**Kick-off: polar weather satellite**

The weather service has poor cover of the Arctic, which satellites over the equator see only edge-on. It needs a weather satellite for a twelve-hour, highly elliptical orbit. We build one a year.

**What it must do**
- Carry two identical ten-band imagers, each covering a field of at least 18° by 18°, so that the whole Earth disc fits.
- Send pictures down at 7.5 GHz in a beam no wider than 3°, aimed up to 25° from the Earth's centre in any direction.
- Receive data buoys and distress beacons at 400 to 470 MHz, and relay them.
- Measure the magnetic field with two sensors, the farther one at least 6 m from the body's walls.
- Supply 1.5 kW at 27 V, also through a 90-minute eclipse.
- Keep three-axis pointing after the loss of any one attitude actuator.

**Launch**
- Mass: 2,100 kg at most, including 350 kg of hydrazine.
- Loads: 6 g along the launch axis and 2 g across it.
- Fairing: everything stays inside a circle of 3,800 mm diameter, measured at rest.
- Launcher joint: eight M12 bolts on a circle of 1,960 mm. The adapter ring lies between radii of 958 and 1,002 mm.
- Nothing that moves, fires or releases may have power until the craft has left the adapter.

**Cost and workshop**

Aim for 4 million euros for everything we make and assemble ourselves, without the bought flight units. We are a small metal fabrication and machining works. We have no autoclave, and one craft a year has to pay for its own form tools, so keep those few and simple.

Please come back with a layout, the main sizes, and an open list of what still has to be proved.

## Design

**What the launch and the fairing decide**

At 2,100 kg, 6 g is 124 kN along the axis, or 15 kN a bolt on average. Two g across is 41 kN, or 5 kN a bolt. Orbit loads are tiny beside these, so everything that unfolds is bolted down for launch and its joints are sized for orbit. The 1,900 mm radius limits the wings, boom and dish.

**A straight path from the adapter to the instruments**

Eight posts stand over the eight bolts, at a radius of 980 mm, and make an octagonal bus 1,900 mm across flats and 700 mm high. Eight 45 x 4 mm truss uprights continue the same lines to an antenna platform at 1,600 mm. A rear scanner deck at 1,820 mm stands on two posts over the rear uprights, two props and six short legs. If half the craft sat on the uprights, their mean stress would be 62 kN / 8 / 515 mm² = 15 MPa; bending at the joints matters more.

Tanks inside the bus would keep the outside clean. But two 720 mm spheres side by side take 1,440 mm of the 1,900 mm floor, where the control boxes and reaction wheels stand. So the two tanks sit in openings in diagonal sides, mostly outside the bus, and two pylons opposite carry the other thrusters.

**Floors that are stiff without being heavy**

Base and platform are two 1 mm aluminium skins on 20 mm honeycomb. A solid plate of equal bending stiffness would be 13.8 mm thick and weigh 37 kg/m², against about 7. The deck has a 40 mm core. The skins are laser-cut and bonded in a vacuum bag at 120 °C, which needs no autoclave.

Honeycomb brings two problems. A potted insert in the deck holds about 4 kN by estimate and a scanner foot pulls about 5 kN, so solid 60 mm pads lie under those feet. Thin skins also spread heat badly, so heat pipes are buried in the cores of base and platform.

**How much array fits**

The bus sides have 4.4 m². At 145 W/m² they would give 640 W even if all were lit, so the craft needs wings. Each has three panels, 1,610 x 2,070 mm, with four 110 W cell fields apiece: 24 fields, 2,640 W.

Folded panels lie at a pitch of 60 mm. The outermost panel's lower corner reaches √(1,487.5² + 1,168²) = 1,891 mm. A fourth panel of this width would reach 1,939 mm, outside the fairing.

A panel frame takes about 10 m of 25 x 25 x 2 mm aluminium tube, 5 kg. Carbon might save 2 kg a panel, 12 kg in all, but needs lay-up tools and bonded joints. The cost aim decides for sawn and welded aluminium.

**Opening once, without motors**

Each hinge has a spring of 3 mm wire, nine turns on a 44 mm mean diameter, or 0.61 N m/rad. Wound 75° at the open stop, it still gives 0.8 N m; folded through 180° it gives 2.7 N m. The drag of the cold cable loops must still be measured against this. Each hinge line has one latch and one damper. The second hinge of a wing line floats 2 mm each way, so a warm frame can grow beside a cold one. The leaves are milled from 7075 bar, with both lugs reamed in line.

Each folded wing is drawn onto four rests by M8 bolts in release nuts: three in a row at 1,650 mm, and one at 700 mm so that the wing can't rock about the row. Cups and cones carry the shear. Those on the panels are hard anodised against cold welding.

The boom has three links. Two links of 3.2 m would not fit the fairing's chord of 2.8 m where the boom lies. Titanium screws hold the magnetometers.

**Turning the wings and the dish**

All four axes share one gear head: a stepper, a 100:1 strain-wave set rated 24 N m, and three 6805 bearings. One design serves the cost aim.

- **Wings.** A 20:121 spur stage follows. Starting a 70 kg wing takes about 25 kg m² x 0.0047 rad/s in 1 s = 0.12 N m; the drive is rated 40 N m, so seal and slip-ring drag matter more. At 40 N m the teeth carry 661 N, about 125 MPa at the root of the 7075 wheel. A crossed roller bearing takes the tilting moment. Current leaves through the hollow shaft: 39 A a wing on 50 A rings.
- **Dish.** A fixed horn wide enough for the whole aiming field would miss the 3° beam. A 1,220 mm reflector gives about 72 x 40 / 1,220 = 2.4°. The beam leaves 28° off the dish's normal, so in the other plane the dish is only 1,080 mm wide to it and gives 2.7°. Two crossed axes swing it 30° each way about the Earth's centre. For launch it hangs before the truss at 82° elevation, bolted at two points. Its skins are stretched over a punch, one of the few form tools.

**Scanning the Earth disc**

Moving a whole telescope would shake the craft, so a flat mirror scans. It turns ±5.2° for the lines, which is 20.8° in the sky, and its fork turns ±10.5° for the frame. At the steepest angle the 130 mm beam covers 130 / cos 50.2° = 203 mm of the 230 mm mirror.

Gear backlash would show in the picture, so both motors drive directly. Reversing the 1.1 kg mirror from 10°/s in 0.1 s takes about 0.02 N m, against 0.42 available. The bearings are preloaded pairs. A pin locks the mirror for launch, and titanium feet keep the deck's heat out.

**Propellant, gas and attitude**

The tank shells are spun from grade 2 titanium in two stages, with an anneal between. At 15 bar, 1.5 MPa x 360 / (2 x 2.5) = 108 MPa. The helium bottle, 14 mm thick, sees 25 x 136² / (150² − 136²) = 115 MPa at 250 bar.

Four blocks carry six thrusters each. The top nozzles lean 35° toward the nearer wing, so their plumes pass the scanner deck. Four bought reaction wheels lean 30° outward as a pyramid; any three still span all axes.

**Cables, assembly and service**

Looms climb two truss uprights through brackets and cross the hinges in loops. The base is bonded first, then takes posts, feet, top frame and boxes. Each wing side panel goes in with its drive fitted. Propulsion is plumbed and welded next. The truss, built aside, follows with platform, dish, deck and scanners, then masts, wings and boom. Five fill and drain valves sit together on one pylon's skin.

**Check against the brief**

- **Imagers:** met, ten bands, 20.8° by 21°.
- **Downlink:** met by calculation, 2.4° by 2.7°, aimed 30° each way; the pattern is to be tested.
- **Beacon reception:** to be tested. The helix is 0.75 to 0.89 wavelength round, at the low end of its useful range. The relay runs through transponder 1; its link budget must be worked out.
- **Magnetometer:** met, 6.67 m from the front wall.
- **Power:** met when new and square to the Sun, 2,640 W; ageing must be worked out for a service life that the buyer has yet to name. The eclipse takes 2.25 of the battery's 3.8 kWh.
- **Loss of one actuator:** met for the wheels; unloading them with a thruster lost is to be worked out from the other 23, then tested.
- **Mass:** to be tested. The dry budget is 1,750 kg, which with propellant is exactly 2,100. The pieces add up to about 1,500 kg, before blankets, shielding and most of the harness, which must be listed and kept within the 250 kg left.
- **Launch loads:** to be tested. Welded deck legs see about 54 MPa by estimate, against a softened yield near 110. The stowed boom's first mode is near 10 Hz, and these loads include no resonance, so its response must be worked out before the drawings are released.
- **Fairing:** not shown. At nominal size and at rest 2 mm are left, which welded frames can use up. The tolerances must be summed, retractors and boom drawn in to suit, and the stowed craft measured. The edge bolt retractors reach √(1,586.5² + 1,041.8²) = 1,898 mm, and the magnetometer at the boom's tip √(1,275² + 1,406²) = 1,898 mm. Under launch loads a wing moves about 6 mm and the boom about 18 mm by estimate, so the clearance in flight is to be tested.
- **Launcher joint:** met in size, eight M12 threads on 1,960 mm. Its strength isn't shown: 2 g across shifts the worst foot's load by 2 x 41 / (8 x 0.98) = 10.5 kN per metre of the centre of mass's height, which must be found.
- **No power before separation:** met with every relay sound. Two switches over the adapter ring have two contacts each in series, and either one arms the wing and dish motors and the release nuts. Reaction wheels, valves, detector coolers, scan motors and pin pullers would have only the switched outputs of their supply units, which a false command can close, so each control box feeds them through an arming relay. The fullest box passes (80 + 38 + 190) W / 27 V = 11.4 A through a relay for 20 A; heaters stay live. The regulator's arming switch, which pulls these relays in, is two relays in parallel, as a single one that failed open would stop all four wheels. One welded shut would arm the craft past switches and plug, so each needs a second relay in series, which isn't in the model yet. Off the adapter both separation switches stand closed, and a thruster valve or release nut that works too early can injure the people beside it, so the arming line also runs through a red plug on the top frame, reached from behind over the battery's radiators, 420 mm in. It stays out until the craft is bolted to the ring, except for tests with everyone kept clear.
- **Cost:** not costed; parts and hours must be priced against the 4 million euros. Welded aluminium, laser-cut plate, the shared gear head and few form tools serve it.

These weak spots stay open:
- The bottle ends at 10.5 x 250 / 360.5 = 7.3 bar, so thrust falls late in life; the thrusters' maker must name their lowest feed pressure.
- On the ground the dish asks about 29 N m of a 24 N m drive, so it moves only on a weight-relief rig.
- Each motor driver board runs one wing and one dish axis with no spare channel, and its commercial chips need radiation tests. The buyer must be asked whether one failure may stop both axes.
- The side radiators are solid 10 mm plate, 23 kg a side.
- Insert strengths must be proved on coupons.

design.py (build123d, millimetres) builds the pieces and their assembly, and ends with product, the parts list, where each made piece names the folder of its shop programs. Its other words: bodies: what moves as one, the first standing still; joins: how the copies of a body hold; joints: a tree, each at 0 in the pose drawn; stops: copies that meet at the end of a range; couples: gears, screws, belts and cables; springs: their two ends; cables: drawn only; order: each copy with the way it comes from, and how far; show: about six seconds of the product at work; stands: false if it is held, hung or bolted down; yearly: how many are made in a year; spec: the ratings, loads, sizes and flows of such a product; drives: what moves each axis; tools: tool points with their payload; balances: it walks, flies, swims or balances; tolerances: datums, sizes and fits that matter, by piece. Part 1 of 7:

FILE: design.py
"""Sizes are in the craft's frame: z = 0 is the underside of the bus, x runs along the wings, the boom points to -y.
The body is sized for a launch at 6 g along z and 2 g across. Wings, boom, dish and scan mirrors are locked for it,
and are let go only in orbit, the dish first, or on a weight-relief rig. So stowed, the craft lies inside the 3800 circle of the Soyuz fairing."""
import math
from collections import defaultdict
from contextlib import contextmanager

from build123d import *


# ---- Screws: class 12.9, each set in vacuum-grade thread locker, which the joins leave out
PITCH = {3: 0.5, 4: 0.7, 5: 0.8, 6: 1, 8: 1.25, 10: 1.5, 12: 1.75, 16: 2}
CLEAR = {3: 3.4, 4: 4.5, 5: 5.5, 6: 6.6, 8: 9, 12: 13.5}
SUNK_HEAD = 13.44  # ISO 10642 M6
PRESS = 0.012  # a journal, ground to m5, over the bore of its bearing
BOND = 0.02  # a seat over the bearing that is bonded into it
PILOT_PLAY = 0.04  # a spigot under its bore
CLOSE_PLAY = 0.01  # the same, where it centres a wave generator or a mirror
VENT_D = 10  # lets the air out of a welded tube
SIDE_VENT_D = 3  # the same, where both its ends are shut
CABLE_PORT = 50  # takes a grommet

# ---- Sandwich panels: base, antenna platform and scanner deck are two skins on honeycomb
FACE_T, CORE_T, DECK_CORE_T = 1, 20, 40
RIM_W, RIM_FILLET = 20, 12  # the solid border between the skins
SPLICE = 0.15  # adhesive round all that lies in the core
INSERT_D = {5: 18, 6: 18, CLEAR[6]: 18, CLEAR[8]: 22, CLEAR[12]: 30}  # by thread or bore
STAY_PAD_D, SCANNER_PAD_D, SEAT_PAD_D = 60, 60, 90  # solid discs in the core, where an insert is too weak

# ---- Bus
APOTHEM, BUS_H = 950, 700
BASE_T, BASE_CORNER_R = CORE_T + 2 * FACE_T, 940
FRAME_T, FRAME_W, FRAME_CORNER_R = 12, 60, 915
WALL_T, WALL_W = 8, 730
WALL_IN = APOTHEM - WALL_T
WALL_H = BUS_H - BASE_T - FRAME_T
WALL_MID = BUS_H / 2
WALL_SCREW_X, WALL_SCREW_Z = 345, (WALL_MID - 280, WALL_MID, WALL_MID + 280)
WALL_DOWEL_Z = [z + dz for z in WALL_SCREW_Z[::2] for dz in (-30, 30)]  # a dowel over and under each corner screw
NODE_R, POST_BACK = 980, 14  # posts, truss nodes and the launcher joint: 8 x M12 on a circle of 1960
CORNERS = [22.5 + 45 * k for k in range(8)]
FOOT_H, POST_THREAD = 50, 28  # launcher foot; pipes and cables cross the adapter's ring, R 958 to 1002, above its sole
FOOT_SPIGOT, FOOT_SOCKET, FOOT_STUD = 20, 7, (24, 50)  # the spigot's bore and its depth in the post; the stud's two lengths
SWITCH_AT = {side: (side * 300, 922) for side in (-1, 1)}  # two separation switches over the adapter's ring
SWITCH_THREAD, SWITCH_D, SWITCH_L, SWITCH_HEXAGON = 12, 20, 42, (22, 8)
ARMING_AT, ARMING_SEAT, ARMING_THREAD, ARMING_L = (-180, 915), 6, 16, 12  # the arming plug, on the top frame; its coupling is M16 x 1
PLUNGER_D, PLUNGER_L, PLUNGER_PROUD, PLUNGER_TRAVEL = 8, 30, 5, 8
BASE_STAY_T, BASE_STAY_R, BASE_STAY_Z, BASE_STAY_TOE = 20, 515, 470, 16
WINDOW_AT, WINDOW = (45, 510), (205, 215)
WINDOW_SCREWS = (260, 260)
SEAM_AT, SEAM_W, SEAM_DEPTH = (205, 340), 4, 1  # where the left panel's skins meet
POST_WEB_T = 6
PORT_AT, PORT_D = (45, 465), 200
FLUTES, FLUTE_PITCH, FLUTE_W, FLUTE_L, FLUTE_DEPTH = 17, 38, 14, 620, 2
BASE_PORTS = {"right": (830, -100), "left": (-830, -100)}
P_CLIP_AT = {16: (0, 920), 6: (225, -920)}  # by diameter: the battery's cable and the boom's pair
P_CLIP_SIZES = {16: (14.5, 7, 294), 6: (11.5, 4, 275)}  # reach of the screw, straight and arc of the lining
P_CLIP_W, P_CLIP_T, P_CLIP_LINER, P_CLIP_FOOT = 12, 0.8, 1.5, 1.8

# ---- Equipment: length over the feet, width, height
CONTROL_BOX = (380, 220, 200)
BOX_RING_R = 620
RADIO_BOX, RADIO_RING_R, RADIO_ANGLES = (420, 280, 130), 660, (255, 205, 155, 105, 55, 5, 315)
BATTERY = (560, 520, 300)
BATTERY_HOLE = 7  # ISO 273 coarse for M6, as its feet are far apart
BATTERY_SCREWS, BATTERY_SCREW_PITCH = 6, 98  # a row of M6 in each foot grips it at launch
BATTERY_HEATER, BATTERY_HEATER_AT = (130, 240), (80, 220)  # two on its lid
RECEIVER, RECEIVER_AT = (350, 160, 240), (-705, -175)
GYRO, GYRO_AT = (290, 130, 45), (70, 680)
COUNTER, COUNTER_AT = (110, 70, 80), (-1160, 1030)
REGULATOR = (180, 40, 40)
TRACKER, TRACKER_X, TRACKER_Y = (170, 140, 130), 230, 1230
TRACKER_SPLAY = 45  # one looks left, one down, one right: 60, 60 and 90 degrees apart
WEDGE_T, WEDGE_DROP, WEDGE_SCREW_Y = 20, 65, (-25, 30)  # two wedges carry the middle one
LUG_W, LUG_T = 20, 8  # the feet of every unit
SOCKET_D, SOCKET_H, SOCKET_PITCH = 24, 10, 40
WHEEL_D, WHEEL_H, WHEEL_SCREWS, WHEEL_RING_R, WHEEL_TILT = 320, 110, (60, 150), 290, 30
WHEEL_STAND_T, WHEEL_SEAT_Z, WHEEL_SEAT_L, WHEEL_SEAT_W, WHEEL_FEET = 8, 145, 220, 190, (290, 150)
BOARD, BOARD_T, BOARD_SCREWS = (150, 90), 1.6, (138, 78)
BOARD_PLUGS = {"supply": (-50, 32), "link": (-50, -32), "arm": (-15, 32), "motor a": (50, 26), "motor b": (50, -26)}
DRIVER_CASE, DRIVER_SCREWS, DRIVER_FLOOR, DRIVER_LEDGE, DRIVER_LID_T = (190, 110, 36), (174, 90), 4, 10, 3
DRIVER_AT, GROMMET_HOLE = [(-130, -840), (130, -840)], 28

# ---- Propulsion
TANK_R, TANK_T, TANK_RING_R, TANK_ANGLES = 360, 2.5, 1135, (225, 315)  # 175 kg of hydrazine each, at 15 bar
TANK_Z = BUS_H / 2
TANK_HOLE, TANK_BOSS_PCD, GIRDLE_W, GIRDLE_R = 70, 44, 44, TANK_R + 0.1
SHIM, SHIM_T, SHIM_R, SHIM_SCREWS = (44, 160), 20, 915, [(0, -60), (0, 0), (0, 60)]
TANK_STAY_T, TANK_LUG_T, TANK_LUG_SCREWS = 8, 5, [(350, z) for z in (-155, -125, 125, 155)]
TANK_POLE = TANK_Z + SHIM_T  # from the tank's centre to the face of either boss
STUB_D, STUB_BORE, STUB_L, PIPE_BEND_R = 6, 4, 20, 18  # propellant pipe 6 x 1
BOSS_L, NECK_D, NECK_L, STAND_PIPE, STAND_PIPE_L, BLADDER_T = 25, 40, 30, (25, 2), 600, 1.5
NECK_Z = TANK_POLE - BOSS_L - NECK_L
BOTTLE_R, BOTTLE_T, BOTTLE_HOLE, BOTTLE_AT = 150, 14, 24, (-1135, 10, 210)  # helium at 250 bar; 7.3 bar are left when the tanks are empty
BAND_T, BAND_Y, BAND_SCREW_Z = 12, 34, 35
BLOCK, BLOCK_R, BLOCK_Z = (190, 110, 120), 1530, 115  # thruster block; its inner face lies at BLOCK_R
BLOCK_SCREWS, BLOCK_PORT_X, BLOCK_PORT_Z = (84, 40), (90, 160), 35
END_CANT, END_SEAT = 10, 62  # the two end thrusters are canted apart, for 0.14 N m each about z
CHEEK_T, CHEEK_SCREWS = 3, [(x, z) for x in (12, 32) for z in (-40, 40)]
NOZZLE_CANT = 35  # the top thrusters' nozzles lean toward the nearer wing, so that their plumes pass the scanner deck
NIPPLE_L, STEM_L, SKIN_T, BOSS_STEP_Z = 40, 16, 2, -15
PORT_BORE, PORT_DEPTH, PORT_LEAD = 14, 18, 16  # reamed, with a lead-in for the rings
PORT_RING, PORT_RING_Z, PORT_GROOVE_W = (11.2, 1.8), (-11.5, -6), 2.4  # two O-rings on each spigot, squeezed by 22 %
PORT_FLANGE_T, SMALL_FLANGE, LARGE_FLANGE, NIPPLE_FLANGE = 4, 50, (44, 96), 38  # each on 4 x M4
SMALL_SCREWS, LARGE_SCREWS, NIPPLE_SCREWS = ([(i * x, j * y) for i in (-1, 1) for j in (-1, 1)] for x, y in ((14, 14), (12, 40), (10, 10)))
POD, POD_H, POD_T, POD_TOP, POD_PORT, THROAT_Z = (160, 160, 2, 25), 115, 2, 135, 44, 140
POD_POST, POD_POSTS = (16, 4), [(12, 42), (-12, -42)]
PYLON_ANGLES, PYLON_T, PYLON_TUBE, PYLON_PORT_Z = (45, 135), 6, (30, 2), 450
PYLON_BASE_Y, PYLON_BASE_Z, PYLON_TIP_Y, PYLON_TIP_Z = 295, (70, 640), 30, (45, 190)
PYLON_SCREWS = [(x, z) for x in (-200, 0, 200) for z in (PYLON_BASE_Z[0], PYLON_BASE_Z[1])]
VALVE_R, VALVE_H, VALVE_PCD, VALVE_STUB_X, LINE_Z, FEED_Z = 100, 95, 230, 160, -42, -70  # valve unit and pipes under the base
PIPE_PITCH = 35  # side by side, with room for an orbital welding head
THRUSTER_LANE, FILL_LANES, FILL_TURN_R = -PIPE_PITCH, (2 * PIPE_PITCH, PIPE_PITCH, 0), 1080
CLIP_W, CLIP_T, CLIP_H, CLIP_CAP_H, CLIP_GAP = 54, 12, -LINE_Z, 12, 0.4  # a split clamp for two pipes, which its screw draws shut
CLIP_R, PYLON_CLIPS, BOTTLE_CLIPS = (370, 620, 870), [(155, z) for z in (570, 430)], [(-242, z) for z in (560, 320)]
GAS_R, GAS_CLIPS = 782, [(135, 230), *[(side, y) for side in (180, 225, 270) for y in (-190, 190)], (315, -190)]  # inside the top frame
PIPE_BRACKET_FOOT, PIPE_BRACKET_SCREW_R = 20, (910, 935)
TANK_HEATER_ARC, TANK_HEATER_T, HEATER_HEAD = 100, 0.5, 12

# ---- Truss and decks
PAD_T, PAD_SCREWS = 10, [(-45, -22), (-45, 22), (18, -38), (18, 38)]  # truss foot: 4 x M8
UPRIGHT, DIAGONAL = (45, 4), (40, 4)
NODE_W, NODE_H, NODE_BACK, NODE_FRONT = 50, 85, 34, {"foot": 26, "top": 56}  # solid blocks, in which the axes of an upright and two diagonals meet
NODE_LANDING, NODE_STAY_X = 36, 34
PLATFORM_Z, PLATFORM_T, PLATFORM_R = 1600, CORE_T + 2 * FACE_T, 965
SCREW_LOBE, SHOE_LOBE, POST_NOTCH = 50, 130, 78  # widths of the rim's lobes, and the notch round a deck post
RING_Z = PLATFORM_Z - PLATFORM_T - PAD_T
RING_SCREW_AT = (905, -150)
COLLAR, COLLAR_L, COLLAR_Z = 52, 60, {"high": 1520, "mid": 1300, "low": 930}
COLLAR_TUBE = (COLLAR, COLLAR, 3.4, 4)
REST_Z, REST_D, REST_L, REST_FLOOR, REST_WALL = 1650, 96, 42, 12, 4
REST_STAY, REST_NODE = (28, 3), (50, 50, 60)
LOW_REST_Z, LOW_STAY, LOW_SHOES = 700, (25, 2), {"short": (285, 640), "long": (-285, 640)}  # a fourth rest, under the row of three
RADIATOR, RADIATOR_T, RADIATOR_X, RADIATOR_Z, RADIATOR_SEAM = (2090, 405), 10, 1000, 1112, -205
RADIATOR_LUG_Z, HANGER_T = (1010, 1225), 12
REAR_RADIATOR, REAR_Y, REAR_Z, REAR_LUG_Z = (1900, 260), 1095, 1320, (1230, 1400)
COOLER_Y, COOLER, COOLER_Z, COOLER_POST_X = 1325, (1890, 320), (330, 675), 295  # the battery's two radiators
COOLER_POST_D, COOLER_POST_DZ = 40, (-120, -30)
FIN, FIN_LAP, HEAT_PIPE_Y = (325, 300), 60, 70
HEAT_PIPE_W, HEAT_PIPE_T, HEAT_PIPE_BEND = 30, 10, 25
RESERVOIR = (28, 80)  # of a gas-loaded heat pipe
BATTERY_PIPE_Z, SIDE_PIPE_Y, REAR_PIPE_X, BASE_PIPE_Y = (400, 580), (150, -446), (-70, 280), -160  # heat pipes
SHORT_PIPE_Y, SHORT_PIPE_X = -322, 600  # the left front one passes between an upright and a diagonal
BURIED_PIPE_R, BURIED_LOOP_X, BURIED_LOOP_Y, BURIED_END_X = 660, 870, (-240, -150), 20  # heat pipes in the base's core
PLATFORM_PIPE_ARC = (190, 330)  # the one in the platform's core
DECK_Z, DECK_T = 1820, DECK_CORE_T + 2 * FACE_T
DECK_CORNER_R, DECK_EAR_R = 10, 60
DECK_BAND_T, DECK_STRIP_L, DECK_VENT = 2, 2000, 2  # the edging, its straight length at the rear, and the gaps at that one's ends
DECK_X, DECK_FRONT_X, DECK_Y = 1230, 680, (505, 860, 1400)
DECK_LEG, DECK_LEG_REACH = (30, 3), 275
DECK_POST_CORNERS, DECK_HEAD, DECK_HEAD_AT, DECK_PROP_X = (67.5, 112.5), (70, 70, 50), (620, 1115), 52
HEAVY_DOWEL, DECK_DOWEL_X = (8, 20), 14
LOOM_R, LOOM_Z, LOOM_CORNERS = 885, (800, 1040, 1280), {"rear": 67.5, "front": 292.5}
DECK_LEGS = [(-320, 280, 90), (320, 280, 90), (-330, 790, 90), (330, 790, 90), (-680, 600, 110), (680, 600, 70)]
SHOE, SHOE_T, SHOE_SCREWS = (84, 84), 8, [(x, y) for x in (-32, 32) for y in (-32, 32)]
SHIELD, SHIELD_T, SHIELD_X, SHIELD_Z, STAY = (385, 805), 4, 1065, 2100, (22, 1.5)
SHIELD_FOOT_SCREWS = [(-110, -40), (110, -40), (0, -120)]
DRUM_AT, DRUM_D, DRUM_H, DRUM_PCD, DRUM_FOOT_H = (-925, 935), 320, 230, 250, 66

# ---- Antennas
HELIX_AT, HELIX_D, HELIX_L, HELIX_PCD, SCREEN_D, SCREEN_Z = (0, -430), 190, 1785, 225, 700, 1785
HELIX_WIRE, HELIX_TURNS, HELIX_PITCH, HELIX_START, HELIX_COLLAR_H = 4, 12, 130, 12, 10  # for 400 to 470 MHz
FEED_PIN, FEED_TAIL, CONE_GAP, ROD_GAP, STUD_SLEEVES, STUD_HEAD = (2, 16), 10, 5, 12, (16, 26, 114), 16  # feeds and insulators
ROD, ROD_L, ROD_AT, OUTER_ROD_AT, DECK_ROD_AT = (45, 2), 670, (-600, -620), (905, -600), (-995, 700)
HELIX_TUBE, MAST_COLLAR, BRACE, FEED_TUBE = (HELIX_D, 3), (40, 40, 3.9, 5), (22, 3), (18, 2)
OUTRIGGER_SCREWS = [(-250, -25), (-250, 25)]
MAST, LOW_MAST_AT, LOW_MAST_L, HIGH_MAST_AT, HIGH_MAST_L = (32, 3), (-415, 275), 1130, (-214, 95), 1270
LOW_COLLAR_Z, MAST_COLLAR_Z, MAST_BRACE_AT, MAST_CONES = 2245, (2445, 2740), (-85, 600), [(-90, 60), (0, -125)]
CONE_L, CONE_SPIKE_L, CONE_DISC_T, BALUN_L, PROBE, PROBE_ANGLE = 72, 24, 8, 70, (8, 16, 160), -40
OUTBOARD_Y, OUTBOARD_Z, OUTBOARD_L = -175, 115, 440  # the service antenna's arm
OUTBOARD_SCREWS = [(x, z) for x in (-42, 42) for z in (-35, 100)]
SENSOR_ARM_SCREWS, SENSOR_AT = [(30, -25), (30, 25)], (70, -190)  # under a thruster block
DISH_D, DISH_FLAT, DISH_PCD, DISH_TILT = 1220, 160, 120, 37
DISH_T, DISH_CORE_T = 0.35, 10
GIMBAL_AT, GIMBAL_H, GIMBAL_T, GIMBAL_OFFSET, GIMBAL_ANGLE = (33, -1080, 1862), 142, 12, 56, (160, 80, 70)  # both axes lie across the line to the Earth
GIMBAL_SWING, GIMBAL_STOP_R, GIMBAL_GROOVE = 30, 40, (9, 5)  # a dowel in a groove stops each axis 1.7 degrees past its range
STAND, STAND_FOOT, STAND_SCREWS = (100, 50), (144, 64), (124, 40)
DISH_VERTEX, FEED_FOOT, FEED_LEAN, FEED_L, FEED_GAP = (-824, 205), (5, 48), 24, 660, 44  # y and z from the elevation axis
DISH_ARM_T, HORN_L, HORN_NECK, HORN_FLOOR, HORN_PROBE_Z = 10, 90, 44, 12, 28
DISH_BEAM_TUBE, DISH_HUB_T, DISH_WASHER_T = (40, 40, 1.5, 2), 6, 2
DISH_BACK = 2 * DISH_T + DISH_CORE_T

# ---- Gear head, shared by wing drives and gimbal: stepper and strain wave set 17
HEAD_D, HEAD_SPIGOT, HEAD_PCD = 68, 44, 56
HEAD_BEARING, HEAD_BEARINGS, HEAD_BEARING_Z = (25, 37, 7), 3, -7  # a stack of 6805 under the lip
SEAL, HEAD_LIP, CIRCLIP_Z = (28, 40, 7), 33, (-28, -29.6)
CUP_Z, SPLINE_Z, SPLINE_W, SPLINE_D, SPLINE_PCD, CUP_PCD = -34, -55.4, 6.5, 60, 54, 19
CUP_FLOOR, WAVE_RATIO = 3.6, 100
CUP_PINS = [(0, -CUP_PCD / 2), (0, CUP_PCD / 2)]
MOTOR_Z, MOTOR_SIDE, MOTOR_L, MOTOR_SCREWS, GRUB_Z = -79.5, 42.3, 48, (31, 31), -68  # NEMA 17 face
ENCODER_L, COUNTERBORE, MOTOR_PILOT = 18, 6.5, 22
OUTPUT_Z, OUTPUT_PCD, OUTPUT_PILOT = 18, 34, 16

# ---- Wing drive
WING_Y, WING_Z, WING_TILT = 220, 100, 32
MODULE, PINION_TEETH, WHEEL_TEETH, BACKLASH = 1, 20, 121, 0.06
GEAR_CENTRES = MODULE * (PINION_TEETH + WHEEL_TEETH) / 2
PINION_Z, WHEEL_Z, PINION_NECK, SHAFT_BORE = (20, 36), (-30, -18), 17, 19
NOSE_BEARING, NOSE_SINK, NOSE_LIP = (12, 28, 8), 10, 24  # a 6001 in the bearing plate carries the pinion's nose
LID_T, CASE_H, CASE_FLOOR, CASE_R = 12, 40, 10, (77, 49)
CASE_BACK = -LID_T - CASE_H
CASE_SCREWS = [(-35, -61), (35, -61), (-69, 14), (69, 14), (-28, 102.5), (28, 102.5)]
CASE_DOWELS = [(-61, -35), (61, -35)]
DRIVE_PCD = 120  # wing drive flange: 8 x M6
ROLLER, ROLLER_PITCH, ROLLER_PCD, ROLLER_SINK = (35, 95, 15), 66, (45, 83), 3
SLIP_D, SLIP_L, SLIP_BORE, SLIP_PCD = 56, 60, 22, 63
ARM_TUBE, ARM_FOOT_Z, ARM_HEAD_Z, ARM_PCD, ARM_FLANGE_T = (70, 3), 19, 255, 72, 8

# ---- Hinge, shared by wings and boom; x along the limb, y toward the fold, z along the pin
HINGE_L, HINGE_W, HINGE_DROP, HINGE_NOSE = 40, 70, 30, 8
LAND, EYE_R, THROAT_R = 19.5, 18.5, 5.5
FORK_GAP, TONGUE_W, FLOATING_W, TONGUE_GAP = 50.2, 48, 44, 32
PIN_D, PIN_STUB, PIN_FLAT, CROSS_PIN_Z, BUSH_D, HINGE_SCREW_Z = 10, 12, 3.5, 19, 12, 15
LATCH_R, LATCH_PIN, LATCH_TRAVEL, LATCH_THREAD, LATCH_PROUD = 14, 5, 5, 17, 7.2
DAMPER_D, DAMPER_L, DAMPER_FOOT, DAMPER_SCREWS = 36, 22, 3, [(-27, -7), (-27, 7)]
SPRING_WIRE, SPRING_R, SPRING_TURNS, SPRING_PITCH, SPRING_LEG, SPRING_PRELOAD = 3, 22, 9, 3.1, 32, 75  # 0.8 N m open; 2.7 N m and 1040 MPa folded
SPRING_FLOOR = SPRING_R + SPRING_WIRE / 2

ROOT_X, ROOT_HINGE_Y, ROOT_BAR_T = 1325, 70, 15
YOKE_X, YOKE_BAR, YOKE_ROOT_W, YOKE_TIP = 1800, 30, 220, (65, 80)
YOKE_RUNG_Y, YOKE_KING_Y = (-685, -500, -230, 310, 445), 48
PANEL_PITCH, PANEL_W, PANEL_BAR, BAR_WALL = 1690, 2070, 25, 2
PANEL_L = PANEL_PITCH - 2 * HINGE_L
HINGE_Y = (PANEL_W - HINGE_W) / 2
SPAR_Y = (PANEL_W - PANEL_BAR) / 2
HOLD_RING, CELL_T = 80, 1.5
CARRIER_TUBE, BATTEN_TUBE = (30, 6, 0.5, 1), (10, 6, 0.5, 1)  # behind the cells
CELL_Z = PANEL_BAR / 2 + CARRIER_TUBE[1]
CELL, CELL_PITCH, CELL_COUNT, FIELD_AT = (50, 102), (64, 124), (12, 8), (396, 512)
BOOM_AT, BOOM_TUBE, PLUG_T, SADDLE_AT = (800, -1232, 650), (32, 1.5), 22, 5460
BOOM_LINKS = (2100, 2225, 2100)  # the longer middle link draws the folded tip inside the fairing
BOOM_JOINTS = [sum(BOOM_LINKS[:k]) for k in range(4)]
BOOM_POST_X, BOOM_POST, BOOM_POST_Z, BOOM_POST_SCREW_Z = 285, 40, (500, 820), (530, 650)
BOOM_BLOCK = (50, 70, 130)
CRUTCH_X, CRUTCH_Z, CRUTCH_W, CRUTCH_FOOT_X = (-110, -590), 640, 124, -247
CRUTCH_CORNER = 247.5  # the second crutch stands on the truss

# ---- Launch hold-downs: a bolt draws a column of cups and cones onto a release nut
TIE_D, TIE_CONE, TIE_HOLE, TIE_BORE, TIE_SPIGOT, CUP_RIM, CUP_DEPTH = 36, 28, 15, 12, 14.9, 2, 5  # the cones are TIE_CONE across where two folded links meet
NUT_H, NUT_FLANGE_T, NUT_SCREWS, NUT_LEAD_Z = 35, 6, [(-27, 0), (27, 0)], 16
TIE_BOLTS, RETRACTOR_FLOOR = {"Stack": (185, 140), "Edge": (185, 85), "Dish": (65, 22)}, 4  # M8: length and stroke; the fairing leaves less room at a wing's edges
STOW_LEAN = math.degrees(math.atan2(WING_Y, REST_Z - WING_Z))  # leaning so, a folded wing has a spar or rib over each of its four rests
REST_X, REST_Y = ROOT_X - NUT_H - REST_FLOOR, SPAR_Y / math.cos(math.radians(STOW_LEAN))
LOW_REST_Y = WING_Y * (REST_Z - LOW_REST_Z) / (REST_Z - WING_Z)
TIE_X, LOW_TIE_X = ((z - WING_Z) / math.cos(math.radians(STOW_LEAN)) - (HINGE_DROP + YOKE_X - ROOT_X + PANEL_PITCH / 2) for z in (REST_Z, LOW_REST_Z))  # from the middle of a panel
TIE_STAGGER = SPAR_Y * math.tan(math.radians(STOW_LEAN))
BOOM_TIES, BOOM_TIE_RISE = [BOOM_AT[0] - HINGE_DROP - x for x in CRUTCH_X], 42
DISH_STOWED = 82  # the elevation at which the dish hangs before the truss, its cross bar on two release nuts
DISH_LUG, DISH_LUG_AT, DISH_TIE_X = (124, 66), (79, -455), 42  # the cross bar; y and z from the elevation axis, stowed
DISH_HANGER, DISH_HANGER_SCREWS = (124, 50), [(-65, -905), (125, -905)]  # a channel under the truss ring, and the platform's screws beside it

# ---- Scanners; x from the optical axis, z from the deck
SCANNER_X = (-370, 500)
SCANNER_HALF, SCANNER_WING, SCANNER_Y = 165, -400, (520, 1090, 1370)
SCANNER_FOOT_H, SCANNER_BASE_T, BULKHEAD_H, BULKHEAD_T, ROOF_T = 12, 20, 366, 15, 8
SCANNER_FLOOR = SCANNER_FOOT_H + SCANNER_BASE_T
ROOF_Z = SCANNER_FLOOR + BULKHEAD_H
SCANNER_FEET = [(0, 680), (-200, 1330), (110, 1330)]
BULKHEAD_Y, BULKHEAD_SCREW_X, BULKHEAD_DOWEL_X = (600, 915, 1180), 125, 100
OPTIC_Z, MIRROR_Y, APERTURE = 295, 715, 130
SCAN_MIRROR, FORK_T, FORK_REACH, FORK_W = (136, 230, 20), 12, 85, 86
SCAN_SPIGOT, SCAN_PCD, SCAN_L, SCAN_NOSE, SCAN_DOWEL_R = 38, 72, 50, 18, 6.8
SCAN_BEARING, SCAN_SPAN, SCAN_PRELOAD = (20, 32, 7), 20, 0.06  # a pair of 6804, their rows SCAN_SPAN apart
BUFFER, BUFFER_R, BUFFER_HOLES = (10, 12), 36, {"frame": 25, "line": 19}  # a buffer in a wide hole stops each axis, at 12 and at 7 degrees
PULLER_L, PULLER_GAP, PULLER_STROKE, PULLER_PIN, PULLER_FLANGE_T, PULLER_SCREWS = 32, 5, 10, 5, 4, [(-18, 0), (18, 0)]
PULLER_POST_T, PULLER_POST_Y = 20, (808, 838)
PRIMARY_CONIC, SECONDARY_CONIC = (700, -1), (-500, -6.4)  # radius and conic constant: focal length 810, focus 83 inside the focal plane unit
SECONDARY_D, SECONDARY_PILOT, FOCUS_SHIM_T, PRIMARY_PCD, MIRROR_THREAD, MIRROR_SKIN = 64, (16, 6), 1, 80, 12, 6
BAFFLE_D, BAFFLE_BORE, BAFFLE_L = 32, 28, 62
DETECTOR = (260, 200, 150)
COVER_T, COVER_SEAM_Y, COVER_VENT = 2, 790, 16
COVER_RIB, COVER_RIB_Y, COVER_RIB_HEAD, COVER_RIM, COVER_RIM_Z = (80, 350, 12), 945, (110, 30), (10, 20, 260), (44, 330)
COVER_SCREW_Z = (SCANNER_FOOT_H + SCANNER_BASE_T / 2, ROOF_Z + ROOF_T / 2)
FRONT_COVER_SCREWS = [(SCANNER_HALF, 570), (SCANNER_HALF, 1320), (-SCANNER_HALF, COVER_SEAM_Y - 40)]
SIDE_COVER_SCREWS = [(-SCANNER_HALF, COVER_SEAM_Y + 40), (SCANNER_WING, 1320)]
HOOD_Y, HOOD_H, HOOD_T = (526, 900), 390, 3
RADIANT, RADIANT_AT, RADIANT_SCREW_X = (700, 660), (-165, 340), (-340, 100)
SCAN_BOX, SCAN_BOX_AT = (280, 140, 300), [(-92, 1075), (88, 1220)]
PREAMP, PREAMP_AT = (220, 120, 190), [(-285, 1160), (-190, 1298)]

AL, SHEET_AL, PROFILE_AL, HARD_AL = "aluminium 6061-T6", "aluminium 5052-H32", "aluminium 6063-T6", "aluminium 7075-T6"
TITANIUM = "titanium grade 2"
STAINLESS, GEAR_STEEL, ACETAL = "stainless steel 303", "alloy steel 42CrMo4", "acetal (POM)"
LAMINATE = "phenolic laminate"
GREY, LIGHT, DARK, BLACK, WHITE = "#858587 paint", "#a9a9ae paint", "#4a4748 paint", "#1c1d26 paint", "#d9d7de paint"
SLATE, OCHRE, YELLOW, LIME = "#8f95ae paint", "#b98d62 paint", "#c2a01e paint", "#c9cc7e paint"
TEAL, MINT, GREEN, PINK, RED, BLUE = "#0aabb0 paint", "#86cc80 paint", "#14821a paint", "#cc7a80 paint", "#7a1420 paint", "#20307e paint"
BARE = "aluminium"


# ======== Patterns, frames and features that many pieces share

PIECES = {}
UP, DOWN = (Align.CENTER, Align.CENTER, Align.MIN), (Align.CENTER, Align.CENTER, Align.MAX)
X, Y, Z = Vector(1, 0, 0), Vector(0, 1, 0), Vector(0, 0, 1)
FLIP = Rot(180, 0, 0)


def title(make):
    return make.__name__.removeprefix("make_").replace("_", " ").capitalize()


def made(material, finish, **more):
    """Lists a piece that the shop makes."""
    def listed(make):
        PIECES[title(make)] = {"folder": make.__name__.removeprefix("make_"), "material": material, "finish": finish, **more}
        return make
    return listed


def bought(name, finish=None, material=None, grams=None, **more):
    """Lists a standard part, or a unit that is sold as such."""
    def listed(make):
        PIECES[title(make)] = {"bought": name, **({"finish": finish, "material": material, "grams": grams} if finish else {}), **more}
        return make
    return listed


def sin(angle):
    return math.sin(math.radians(angle))


def cos(angle):
    return math.cos(math.radians(angle))


def polar(r, angle):
    return r * cos(angle), r * sin(angle)


def circle_of(d, count, start=0):
    return [polar(d / 2, start + 360 * k / count) for k in range(count)]


def corners_of(size, at=(0, 0)):
    return [(at[0] + i * size[0] / 2, at[1] + j * size[1] / 2) for i in (-1, 1) for j in (-1, 1)]


def frame(origin, z, x=None):
    return Location(Plane(origin, x_dir=x, z_dir=z))


def point(place, *at):
    return (place * Pos(*at)).position


def heading(place, way):
    return point(place, *way) - place.position


def moved(place, spots):
    return [tuple(point(place, *spot))[:2] for spot in spots]


def thread(d, start, end, male=False, pitch=None):
    return {"male": male, "d": d, "pitch": pitch or PITCH[d], "from": list(start), "to": list(end)}


def drill(d, spots, face=Pos(), depth=None):
    """Holes into a face of the part being built, or right through it."""
    with Locations(*[face * Pos(*spot) for spot in spots]):
        if depth:
            Cylinder(d / 2, depth, align=DOWN, mode=Mode.SUBTRACT)
        else:
            Hole(d / 2)


def tap(size, spots, face, depth):
    """Blind threads, with the tap drill three pitches deeper."""
    drill(size, spots, face, depth)
    drill(round(size - PITCH[size], 1), spots, face, depth + 3 * PITCH[size])


def countersink(d, spots, face):
    with Locations(*[face * Pos(*spot) for spot in spots]):
        Cone(0, d / 2, d / 2, align=DOWN, mode=Mode.SUBTRACT)


def drill_point(d, floor):
    with Locations(floor):
        Cone(0, d / 2, 0.3 * d, align=DOWN, mode=Mode.SUBTRACT)


def slab(length, width, t, at=(0, 0), r=0, z=0, mode=Mode.ADD):
    with BuildSketch(Plane.XY.offset(z)) as outline:
        with Locations(at):
            RectangleRounded(length, width, r) if r else Rectangle(length, width)
    extrude(outline.sketch, t, mode=mode)


def prism(points, t, r=0, plane=Plane.XY, mode=Mode.ADD):
    with BuildSketch(plane) as outline:
        Polygon(*points, align=None)
        if r:
            fillet(outline.vertices(), r)
    extrude(outline.sketch, t, dir=plane.z_dir, mode=mode)


def turn(*steps, lead=0.3):
    """Revolves a closed run of (diameter, z) about z; square outside corners get a lead-in chamfer."""
    run = [Vector(d / 2, z) for d, z in steps]
    sense = sum(a.cross(b).Z for a, b in zip(run, run[1:] + run[:1]))
    outline = []
    for before, here, after in zip(run[-1:] + run, run, run[1:] + run[:1]):
        a, b = here - before, after - here
        broken = lead and here.X > 0 and abs(a.dot(b)) < 1e-9 and a.cross(b).Z * sense > 0 and min(a.length, b.length) > 3.4 * lead
        outline += [here - a.normalized() * lead, here + b.normalized() * lead] if broken else [here]
    with BuildSketch(Plane.XZ) as half:
        Polygon(*[(p.X, p.Y) for p in outline], align=None)
    revolve(half.sketch, Axis.Z)


def turned(*steps, lead=0.3):
    with BuildPart() as piece:
        turn(*steps, lead=lead)
    return piece.part


def ring(bore, outside, t, z=0, lead=0):
    return turned((bore, z), (outside, z), (outside, z + t), (bore, z + t), lead=lead)


def fold(path, t, width, plane=Plane.XY, r=None):
    """Sheet of thickness t bent along its middle line, with an inside radius r."""
    with BuildSketch(plane) as section:
        with BuildLine() as middle:
            FilletPolyline(*path, radius=(r or t) + t / 2)
        trace(middle.line, line_width=t)
    extrude(section.sketch, width, dir=plane.z_dir)


def stock(section, length, z=0):
    """Round tube (d, wall) or box section (w, h, wall, corner radius) along z; no wall gives a bar."""
    with BuildSketch(Plane.XY.offset(z)) as cut:
        if len(section) == 2:
            d, wall = section
            Circle(d / 2)
            if wall:
                Circle(d / 2 - wall, mode=Mode.SUBTRACT)
        else:
            w, h, wall, r = section
            RectangleRounded(w, h, r)
            RectangleRounded(w - 2 * wall, h - 2 * wall, r - wall, mode=Mode.SUBTRACT)
    extrude(cut.sketch, length)


def sawn(section, length):
    with BuildPart() as tube:
        stock(section, length)
    return tube.part


class Strut:
    """A tube from point a on a face with normal na to point b on a face with normal nb, mitred to both."""

    def __init__(self, section, a, na, b, nb, vented=False):
        self.section, self.ends, self.faces, self.vented = section, (Vector(a), Vector(b)), (Vector(na), Vector(nb)), vented
        along = (self.ends[1] - self.ends[0]).normalized()
        leans = [n - along * n.dot(along) for n in self.faces]
        self.plane = Plane(a, x_dir=max(leans, key=lambda v: round(v.length, 6)), z_dir=along)
        self.place = Location(self.plane)

    def part(self):
        length, spare = (self.ends[1] - self.ends[0]).length, 2 * self.section[0]
        with BuildPart() as tube:
            stock(self.section, length + 2 * spare, -spare)
            for z, face, keep in zip((0, length), self.faces, (Keep.TOP, Keep.BOTTOM)):
                normal = heading(self.place.inverse(), face)
                split(bisect_by=Plane((0, 0, z), z_dir=normal * math.copysign(1, normal.Z)), keep=keep)
            if self.vented:
                drill(SIDE_VENT_D, [(0, 0)], frame((0, self.section[0] / 2, length / 2), Y), self.section[0] / 2)
        return tube.part


def pipe(run):
    with BuildPart() as tube:
        with BuildLine() as path:
            FilletPolyline(*run, radius=PIPE_BEND_R)
        with BuildSketch(Plane(run[0], z_dir=Vector(run[1]) - Vector(run[0]))):
            Circle(STUB_D / 2)
            Circle(STUB_BORE / 2, mode=Mode.SUBTRACT)
        sweep(path=path.wire())
    return tube.part


def cut_teeth(teeth, z0, z1):
    """Involute gaps of 20 degrees, round the blank being built."""
    pitch = MODULE * teeth / 2
    base, root, beyond = pitch * cos(20), pitch - 1.25 * MODULE, pitch + 1.1 * MODULE

    def half_gap(r):
        roll = math.acos(base / max(r, base))
        return math.degrees((math.pi * MODULE / 2 + BACKLASH) / (2 * pitch) + math.tan(roll) - roll - (math.tan(math.radians(20)) - math.radians(20)))

    flank = [polar(r, half_gap(r)) for r in (max(base, root), pitch, beyond)]
    foot = polar(root, half_gap(root))
    with BuildSketch() as gap:
        with BuildLine():
            ThreePointArc(*flank)
            if base > root:
                Line(foot, flank[0])
            mirror(about=Plane.XZ)
            for x, y in (foot, flank[2]):
                Line((x, y), (x, -y))
        make_face()
    with BuildSketch(Plane.XY.offset(z0)) as gaps:
        with PolarLocations(0, teeth, 180 / teeth):
            add(gap.sketch)
    extrude(gaps.sketch, z1 - z0, mode=Mode.SUBTRACT)


def pockets(d, spots):
    """Room for round pieces that are bonded into a sandwich panel."""
    drill(d + 2 * SPLICE, spots)


def insert_pockets(inserts):
    for bore, spots in inserts.items():
        pockets(INSERT_D[bore], spots)


def honeycomb(t, area):
    return f"aluminium honeycomb sheet {t} thick, 5052, cell 3.2, vented, 98 kg/m3, {area} m2"


def feet_of(size):
    """The screws of a unit: four, two in a narrow one, or a row along each foot of the battery."""
    x = (size[0] - LUG_W) / 2
    if size == BATTERY:
        return [(side * x, (k - (BATTERY_SCREWS - 1) / 2) * BATTERY_SCREW_PITCH) for side in (-1, 1) for k in range(BATTERY_SCREWS)]
    return corners_of((2 * x, size[1] - 30)) if size[1] > 150 else [(-x, 0), (x, 0)]


def unit_case(size, ribs=0, sockets=1, hole=CLEAR[6]):
    """The case of a bought unit: a foot at each end, seams between its frames, a row of round sockets on the lid."""
    length, width, height = size
    slab(length, width, LUG_T)
    slab(length - 2 * LUG_W, width, height, r=4)
    for k in range(ribs):
        for side in (-1, 1):
            slab(4, 4, height, ((length - 2 * LUG_W) * ((k + 1) / (ribs + 1) - 0.5), side * width / 2), z=LUG_T, mode=Mode.SUBTRACT)
    if sockets:
        with Locations((0, 0, height)), GridLocations(SOCKET_PITCH, 0, sockets, 1):
            Cylinder(SOCKET_D / 2, SOCKET_H, align=UP)
    drill(hole, feet_of(size))


def unit(size, ribs=0, sockets=1, hole=CLEAR[6]):
    with BuildPart() as case:
        unit_case(size, ribs, sockets, hole)
    return case.part


# ======== Where things stand

def wall(angle, out=0):
    """A side of the bus: x across it, y the height, z outward from the panel's inner face."""
    return Rot(0, 0, angle) * frame((WALL_IN + out, 0, 0), X, Y)


def node(angle, z):
    return Rot(0, 0, angle) * Pos(NODE_R, 0, z)


BOX_PLACES = [Rot(0, 0, 45 * k) * Pos(0, BOX_RING_R, BASE_T) for k in range(8)]
WHEEL_STANDS = [Rot(0, 0, 45 + 90 * k) * Pos(WHEEL_RING_R, 0, BASE_T) for k in range(4)]
WHEEL_SEAT = Pos(0, 0, WHEEL_SEAT_Z) * Rot(0, WHEEL_TILT, 0)
RADIO_PLACES = [Rot(0, 0, a - 90) * Pos(0, RADIO_RING_R, PLATFORM_Z - PLATFORM_T) * FLIP for a in RADIO_ANGLES]
BATTERY_ON_WALL = Pos(0, WALL_MID) * Rot(0, 0, 90)
BATTERY_HEATERS = {side: wall(90, WALL_T + BATTERY[2]) * Pos(-side * BATTERY_HEATER_AT[0], BATTERY_HEATER_AT[1]) for side in (-1, 1)}
COOLER_POSTS = [(side * COOLER_POST_X, z + dz) for z in COOLER_Z for dz in COOLER_POST_DZ for side in (-1, 1)]
FIN_SCREWS = [(COOLER[0] / 2 - FIN_LAP / 2, y) for y in (-120, 120)]
BAND_SCREWS = [(side * (BAND_Y + BAND_T / 2) - BOTTLE_AT[1], BOTTLE_AT[2] + z) for side in (-1, 1) for z in (-BAND_SCREW_Z, BAND_SCREW_Z)]
OUTBOARD_ON_WALL = Pos(-OUTBOARD_Y, OUTBOARD_Z)
CRUTCH_SHOE = Pos(CRUTCH_FOOT_X, CRUTCH_Z)
REGULATOR_PLACE = Pos(FRAME_W / 2 - APOTHEM, 0, BUS_H) * Rot(0, 0, 90)
REGULATOR_PORT_X = (-56, -28, 0, 28, 56)  # left tank, right tank, vent, charging, bottle
REGULATOR_SOCKET = frame((40, -REGULATOR[1] / 2 - SOCKET_H, REGULATOR[2] / 2), -Y)
P_CLIP_PLACES = {d: Pos(*at, BUS_H) * Rot(0, 0, 180) for d, at in P_CLIP_AT.items()}
BASE_CLIPS = [Rot(0, 0, angle) * frame((r, lane + PIPE_PITCH / 2, 0), -Z, Y)
              for angle, lane in [(a, THRUSTER_LANE) for a in PYLON_ANGLES + TANK_ANGLES] + [(PYLON_ANGLES[1], FILL_LANES[1])] for r in CLIP_R]
PIPE_BRACKET_SCREWS = [spot for a, y in GAS_CLIPS for spot in moved(Rot(0, 0, a), [(r, y) for r in PIPE_BRACKET_SCREW_R])]
ON_PLATFORM, ON_DECK = Pos(0, 0, PLATFORM_Z), Pos(0, 0, DECK_Z)
LEG_FEET = [Pos(x, y, PLATFORM_Z) * Rot(0, 0, a) for x, y, a in DECK_LEGS]
LEG_HEAD = Pos(DECK_LEG_REACH, 0, DECK_Z - DECK_T - PLATFORM_Z) * Rot(0, 180, 0)
MAST_FEET = [Pos(*at, PLATFORM_Z) * Rot(0, 0, 90) for at in (LOW_MAST_AT, HIGH_MAST_AT)]
BRACE_FOOT = Pos(*MAST_BRACE_AT, DECK_Z) * Rot(0, 0, -90)
OUTRIGGER = Pos(*OUTER_ROD_AT, PLATFORM_Z) * Rot(0, 0, -33)
SHIELD_PLACES = [Pos(side * SHIELD_X, DECK_Y[2], DECK_Z) for side in (-1, 1)]
GYRO_PLACE, COUNTER_PLACE = (Pos(*at, DECK_Z) * Rot(0, 0, 90) for at in (GYRO_AT, COUNTER_AT))
UNDER_DECK = Pos(0, TRACKER_Y, DECK_Z - DECK_T)
TRACKER_PLACES = [UNDER_DECK * splay * Rot(0, 180, 0) for splay in (
    Pos(-TRACKER_X, 0) * Rot(0, 0, TRACKER_SPLAY), Pos(0, 0, -WEDGE_DROP) * Rot(-TRACKER_SPLAY, 0, 0), Pos(TRACKER_X, 0) * Rot(0, 0, -TRACKER_SPLAY))]
WEDGE_SCREWS = [(x, TRACKER_Y + y) for x, _ in feet_of(TRACKER) for y in WEDGE_SCREW_Y]
SCAN_BOX_PLACES = [Pos(*at) * Rot(0, 0, 90) for at in SCAN_BOX_AT]
BULKHEAD_SCREWS = [(side * BULKHEAD_SCREW_X, y + BULKHEAD_T / 2) for y in BULKHEAD_Y for side in (-1, 1)]

ROOF_SCREWS, SUNK_ROOF_SCREWS = BULKHEAD_SCREWS[:4], BULKHEAD_SCREWS[4:]  # the mirror bulkhead's two lie under the boxes
BULKHEAD_DOWELS = [(math.copysign(BULKHEAD_DOWEL_X, x), y) for x, y in BULKHEAD_SCREWS]
MIRROR_PLACE = frame((0, MIRROR_Y, OPTIC_Z), Y + Z, X)
PULLER_PLACE = MIRROR_PLACE * frame((0, SCAN_MIRROR[1] / 2 + PULLER_GAP + PULLER_L, 0), -Y, Z)
MIRROR_BUFFER = frame((-SCAN_MIRROR[0] / 2, BUFFER_R, 0), -X)
DISH_SEAT = Pos(*DISH_VERTEX) * Rot(0, 0, -DISH_TILT)  # in the dish arm's plane; y is the dish's axis
FEED_SEAT = Pos(*FEED_FOOT) * Rot(0, 0, -FEED_LEAN)
HORN_SEAT = Pos(-62, 27) * Rot(0, 0, 140)  # on the feed head; y is the horn's axis
DISH_FOCUS = point(DISH_SEAT.inverse() * FEED_SEAT * Pos(0, SHIELD_T + FEED_L) * HORN_SEAT, 0, HORN_L)  # the horn's mouth
DISH_OFFSET = Y.get_angle(DISH_FOCUS)  # the beam leaves as far to the other side of the dish's normal
DISH_NADIR = round(DISH_TILT - DISH_OFFSET)  # the elevation at which it points at the Earth's middle
ELEVATION_RANGE, AZIMUTH_RANGE = (DISH_NADIR - GIMBAL_SWING, DISH_STOWED), (-GIMBAL_SWING, GIMBAL_SWING)
AZIMUTH = Pos(GIMBAL_AT) * frame((0, GIMBAL_H, 0), -Y, X)
ELEVATION = Pos(GIMBAL_AT) * frame((-GIMBAL_OFFSET, 0, 0), X, Y)
STAND_PLACE = Pos(GIMBAL_AT[0], GIMBAL_AT[1] + GIMBAL_H - GIMBAL_T + STAND[1] / 2, PLATFORM_Z)
DISH_HANGER_PLACE = Pos(0, GIMBAL_AT[1] + DISH_LUG_AT[0] + HINGE_DROP + NUT_H, GIMBAL_AT[2] + DISH_LUG_AT[1])
DISH_NUTS = {side: frame((side * DISH_TIE_X, 0, 0), -Y, Z * side) for side in (-1, 1)}  # on the hanger
DISH_HANGING = Rot(0, 0, -DISH_STOWED)  # from y and z of the stowed dish to the dish arm's plane


# ======== Bus

def octagon_frame(apothem, width, corner_r, t):
    with BuildSketch() as opening:
        RegularPolygon(apothem - width, 8, major_radius=False, rotation=22.5)
        RegularPolygon(corner_r, 8, major_radius=False, mode=Mode.INTERSECT)
    with BuildSketch() as outline:
        RegularPolygon(apothem, 8, major_radius=False, rotation=22.5)
        add(opening.sketch, mode=Mode.SUBTRACT)
    extrude(outline.sketch, t)


def shim_screws():
    return [spot for a in TANK_ANGLES for spot in moved(Rot(0, 0, a) * Pos(SHIM_R, 0), SHIM_SCREWS)]


BASE_STAY_SPOTS = [polar(BASE_STAY_R, a) for a in CORNERS]
BASE_INSERTS = {
    5: [spot for at in DRIVER_AT for spot in corners_of(DRIVER_SCREWS, at)] + [tuple(clip.position)[:2] for clip in BASE_CLIPS],
    6: [spot for place in BOX_PLACES for spot in moved(place, feet_of(CONTROL_BOX))] + circle_of(VALVE_PCD, 4),
    CLEAR[6]: [spot for place in WHEEL_STANDS for spot in moved(place, corners_of(WHEEL_FEET))],
}
BURIED_PIPE_PLACES = [Pos(), Pos(0, 0, CORE_T) * Rot(0, 180, 0)]


def base_layer(t):
    with BuildSketch() as outline:
        RegularPolygon(APOTHEM, 8, major_radius=False, rotation=22.5)
    extrude(outline.sketch, t)


def base_opening():
    with BuildSketch() as opening:
        RegularPolygon(APOTHEM - RIM_W, 8, major_radius=False, rotation=22.5)
        RegularPolygon(BASE_CORNER_R, 8, major_radius=False, mode=Mode.INTERSECT)
        with Locations(*[Rot(0, 0, a) * Pos(SHIM_R, 0) for a in TANK_ANGLES]):
            Rectangle(*SHIM, mode=Mode.SUBTRACT)
        fillet(opening.vertices(), RIM_FILLET)
    return opening.sketch


def buried_pipe(width):
    r, (back, out), corner = BURIED_PIPE_R, BURIED_LOOP_Y, BURIED_PIPE_R * sin(22.5) / cos(22.5)
    with BuildPart() as bar:
        fold([(BURIED_END_X, -r), (corner, -r), (corner + r + back, back), (BURIED_LOOP_X, back), (BURIED_LOOP_X, out), (r, out), (r, corner), (corner, r),
              (BURIED_END_X, r)], width, CORE_T, r=HEAT_PIPE_BEND + (HEAT_PIPE_W - width) / 2)
    return bar.part


@made(AL, DARK)
def make_base_panel():
    """Either skin of the base. Skins are etched, primed and bonded with epoxy film at 120 C in a vacuum bag; their bonded face is masked for the paint."""
    with BuildPart() as panel:
        base_layer(FACE_T)
        drill(CABLE_PORT, [(0, 0), *BASE_PORTS.values()])
        drill(FOOT_SPIGOT + 1, [polar(NODE_R, a) for a in CORNERS])
        drill(CLEAR[8], BASE_STAY_SPOTS + shim_screws())
        drill(CLEAR[SWITCH_THREAD], SWITCH_AT.values())
        insert_pockets(BASE_INSERTS)
    return panel.part


@made(AL, DARK)
def make_base_frame():
    """The bus's lower frame and the base's border: it takes the posts, launcher feet, tank stays and separation switches."""
    with BuildPart() as border:
        base_layer(CORE_T)
        extrude(base_opening(), CORE_T, mode=Mode.SUBTRACT)
        drill(FOOT_SPIGOT, [polar(NODE_R, a) for a in CORNERS])
        drill(8, shim_screws())
        drill(SWITCH_THREAD, SWITCH_AT.values())
    return border.part


@bought(honeycomb(CORE_T, 2.6), BARE, "aluminium", 5000)
def make_base_core():
    """Cut to a template, and spliced to frame, pads and heat pipes with foaming adhesive; it vents at the cable ports."""
    with BuildPart() as core:
        with BuildSketch():
            add(base_opening())
            offset(amount=-SPLICE)
        extrude(amount=CORE_T)
        with Locations(*BURIED_PIPE_PLACES):
            add(buried_pipe(HEAT_PIPE_W + 2 * SPLICE), mode=Mode.SUBTRACT)
        drill(CABLE_PORT, [(0, 0), *BASE_PORTS.values()])
        pockets(STAY_PAD_D, BASE_STAY_SPOTS)
        insert_pockets(BASE_INSERTS)
    return core.part


@made(AL, BARE)
def make_stay_pad():
    return ring(CLEAR[8], STAY_PAD_D, CORE_T)


@bought("heat pipe 30 x 20 x 2500, H section, bent to a half ring, aluminium and ammonia", BARE, "aluminium", 1400)
def make_buried_heat_pipe():
    """It gathers the heat of the boxes on one half of the base, and loops out under the pipe that leads to the radiator."""
    return buried_pipe(HEAT_PIPE_W)


def post_section():
    """A tee behind the two side panels, and a channel between them."""
    edge = WALL_W / 2 + 1
    half = moved(Rot(0, 0, -22.5), [(WALL_IN, edge + 6), (APOTHEM + 8, edge + 6), (APOTHEM + 8, edge), (WALL_IN, edge),
                                    (WALL_IN, WALL_SCREW_X - 18), (WALL_IN - 12, WALL_SCREW_X - 18), (WALL_IN - 12, edge + 5)])
    half = [(x - NODE_R, y) for x, y in half] + [(-POST_BACK, half[-1][1])]
    return [(WALL_IN / cos(22.5) - NODE_R, 0), *half, *[(x, -y) for x, y in reversed(half)]]


@made(PROFILE_AL, GREY)
def make_corner_post():
    with BuildPart() as post:
        prism(post_section(), WALL_H)
        tap(12, [(0, 0)], Pos(0, 0, WALL_H), POST_THREAD)
        tap(12, [(0, 0)], FLIP, FOOT_SOCKET + POST_THREAD)
        drill(FOOT_SPIGOT, [(0, 0)], FLIP, FOOT_SOCKET)
        drill_point(FOOT_SPIGOT, Pos(0, 0, FOOT_SOCKET) * FLIP)
        tap(8, [(0, 0)], frame((-POST_BACK, 0, BASE_STAY_Z - BASE_T), -X), 22)
        for side in (-1, 1):
            flange = Pos(-NODE_R, 0, -BASE_T) * wall(-side * 22.5)
            for d, heights in ((6, WALL_SCREW_Z), (HEAVY_DOWEL[0], WALL_DOWEL_Z)):
                drill(d, [(side * WALL_SCREW_X, z) for z in heights], flange, 12)
    return post.part


@made(AL, GREY)
def make_post_web():
    """Bonded across the post's channel at half height."""
    section = post_section()
    with BuildPart() as web:
        prism(section[:3] + section[-2:], POST_WEB_T)
    return web.part


@made(HARD_AL, BARE)
def make_launcher_foot():
    """A long nut on the post's stud, drawn up with a hook spanner; the last stage's M12 separation bolt takes the rest of its thread.

    Its spigot reaches through the base into the post, and takes the 5 kN of shear at 28 MPa.
    """
    spigot, end = FOOT_SPIGOT - PILOT_PLAY, 1 - BASE_T - FOOT_SOCKET
    with BuildPart() as foot:
        turn((12, 0), (CLEAR[12], 0), (CLEAR[12], end), (spigot, end), (spigot, 0), (56, 0), (56, 16), (44, FOOT_H), (12, FOOT_H))
        drill(6, [(0, 0)], frame((28, 0, 8), X), 8)
    return foot.part


@bought("stud DIN 835 M12 x 50, class 10.9, proof load 70 kN", "steel", "alloy steel", 56,
        threads=[thread(12, (0, 0, 0), (0, 0, -FOOT_STUD[0]), male=True), thread(12, (0, 0, FOOT_STUD[1] - 30), (0, 0, FOOT_STUD[1]), male=True)])
def make_foot_stud():
    return ring(0, 12, sum(FOOT_STUD), -FOOT_STUD[0], lead=0.6)


SEPARATION_SWITCH = "sealed plunger separation switch M12, two contacts 27 V 2 A that close on release, trips at 2 of 8 travel, 20 N"


@bought(SEPARATION_SWITCH, "stainless steel", "stainless steel", 80, threads=[thread(SWITCH_THREAD, (0, 0, 0), (0, 0, -STEM_L), male=True)])
def make_separation_switch():
    flats, t = SWITCH_HEXAGON
    with BuildPart() as body:
        with BuildSketch():
            RegularPolygon(flats / 2, 6, major_radius=False)
        extrude(amount=t)
        Cylinder(SWITCH_D / 2, SWITCH_L, align=UP)
        Cylinder(SWITCH_THREAD / 2, STEM_L, align=DOWN)
        drill(PLUNGER_D + 0.06, [(0, 0)], Pos(0, 0, FOOT_H + PLUNGER_PROUD), PLUNGER_L + PLUNGER_TRAVEL)
    return body.part


@bought(SEPARATION_SWITCH, "stainless steel", "hardened steel", 12)
def make_separation_plunger():
    """The adapter's ring holds it level with the feet's soles; its own spring drives it out as the craft leaves."""
    return ring(0, PLUNGER_D, PLUNGER_L, FOOT_H + PLUNGER_PROUD - PLUNGER_L, lead=1)


@bought("screw-in receptacle M12, sealed, four contacts 27 V 2 A, coupling M16x1", "stainless steel", "stainless steel", 35,
        threads=[thread(SWITCH_THREAD, (0, 0, 0), (0, 0, -STEM_L), male=True),
                 thread(ARMING_THREAD, (0, 0, ARMING_SEAT), (0, 0, ARMING_SEAT + ARMING_L), male=True, pitch=1)])
def make_arming_socket():
    with BuildPart() as body:
        with BuildSketch():
            RegularPolygon(9.5, 6, major_radius=False)
        extrude(amount=ARMING_SEAT)
        Cylinder(ARMING_THREAD / 2, ARMING_SEAT + ARMING_L, align=UP)
        Cylinder(SWITCH_THREAD / 2, STEM_L, align=DOWN)
    return body.part


@bought("shorting plug, self-locking coupling M16x1, four contacts bridged in two pairs", RED, "aluminium", 25,
        threads=[thread(ARMING_THREAD, (0, 0, 0), (0, 0, ARMING_L), pitch=1)])
def make_arming_plug():
    """Closes the arming line. It stays out until the craft is bolted to the adapter's ring; its two bridges lie in parallel."""
    floor = ARMING_L + 0.5
    return turned((0, floor), (ARMING_THREAD, floor), (ARMING_THREAD, 0), (22, 0), (22, 30), (0, 30), lead=0)


@made(AL, DARK)
def make_base_stay():
    """Eight of these hang the middle of the base from the posts."""
    post, r, z = NODE_R - POST_BACK, BASE_STAY_R, BASE_STAY_Z
    with BuildPart() as stay:
        prism([(r - 20, BASE_T), (r + 20, BASE_T), (post, z - 45), (post, z + 30), (post - BASE_STAY_TOE, z + 30), (post - BASE_STAY_TOE, z - 30),
               (r + 20, BASE_T + 30), (r - 20, BASE_T + 30)], BASE_STAY_T, r=3)
        tap(8, [(0, 0)], frame((r, BASE_T, BASE_STAY_T / 2), -Y), 18)
        drill(CLEAR[8], [(0, 0)], frame((post, z, BASE_STAY_T / 2), X), BASE_STAY_TOE)
    return stay.part


@made(AL, GREY)
def make_top_frame():
    with BuildPart() as top:
        octagon_frame(APOTHEM, FRAME_W, FRAME_CORNER_R, FRAME_T)
        drill(CLEAR[12], [polar(NODE_R, a) for a in CORNERS])
        drill(8, [spot for a in CORNERS for spot in moved(node(a, 0), PAD_SCREWS)] + shim_screws())
        drill(6, moved(REGULATOR_PLACE, feet_of(REGULATOR)))
        drill(SWITCH_THREAD, [ARMING_AT])
        drill(5, [spot for d, place in P_CLIP_PLACES.items() for spot in moved(place, [(P_CLIP_SIZES[d][0], 0)])] + PIPE_BRACKET_SCREWS)
    return top.part


WALL_SCREWS = [(side * WALL_SCREW_X, z) for side in (-1, 1) for z in WALL_SCREW_Z]


def side_panel():
    """It stands on the base, so its screws don't carry its weight. Dowels take its shear; their holes are reamed with the posts, on the bare frame."""
    slab(WALL_W, WALL_H - 1, WALL_T, (0, BASE_T + (WALL_H - 1) / 2))
    drill(CLEAR[6], WALL_SCREWS)
    drill(HEAVY_DOWEL[0], [(side * WALL_SCREW_X, z) for side in (-1, 1) for z in WALL_DOWEL_Z])


def drive_seat(side):
    drill(ROLLER[1] + 3, [(side * WING_Y, WING_Z)])
    drill(CLEAR[6], circle_of(DRIVE_PCD, 8, 22.5), Pos(side * WING_Y, WING_Z))
    drill(6, [spot for at in LOW_SHOES.values() for spot in moved(Pos(*at), SHOE_SCREWS)])
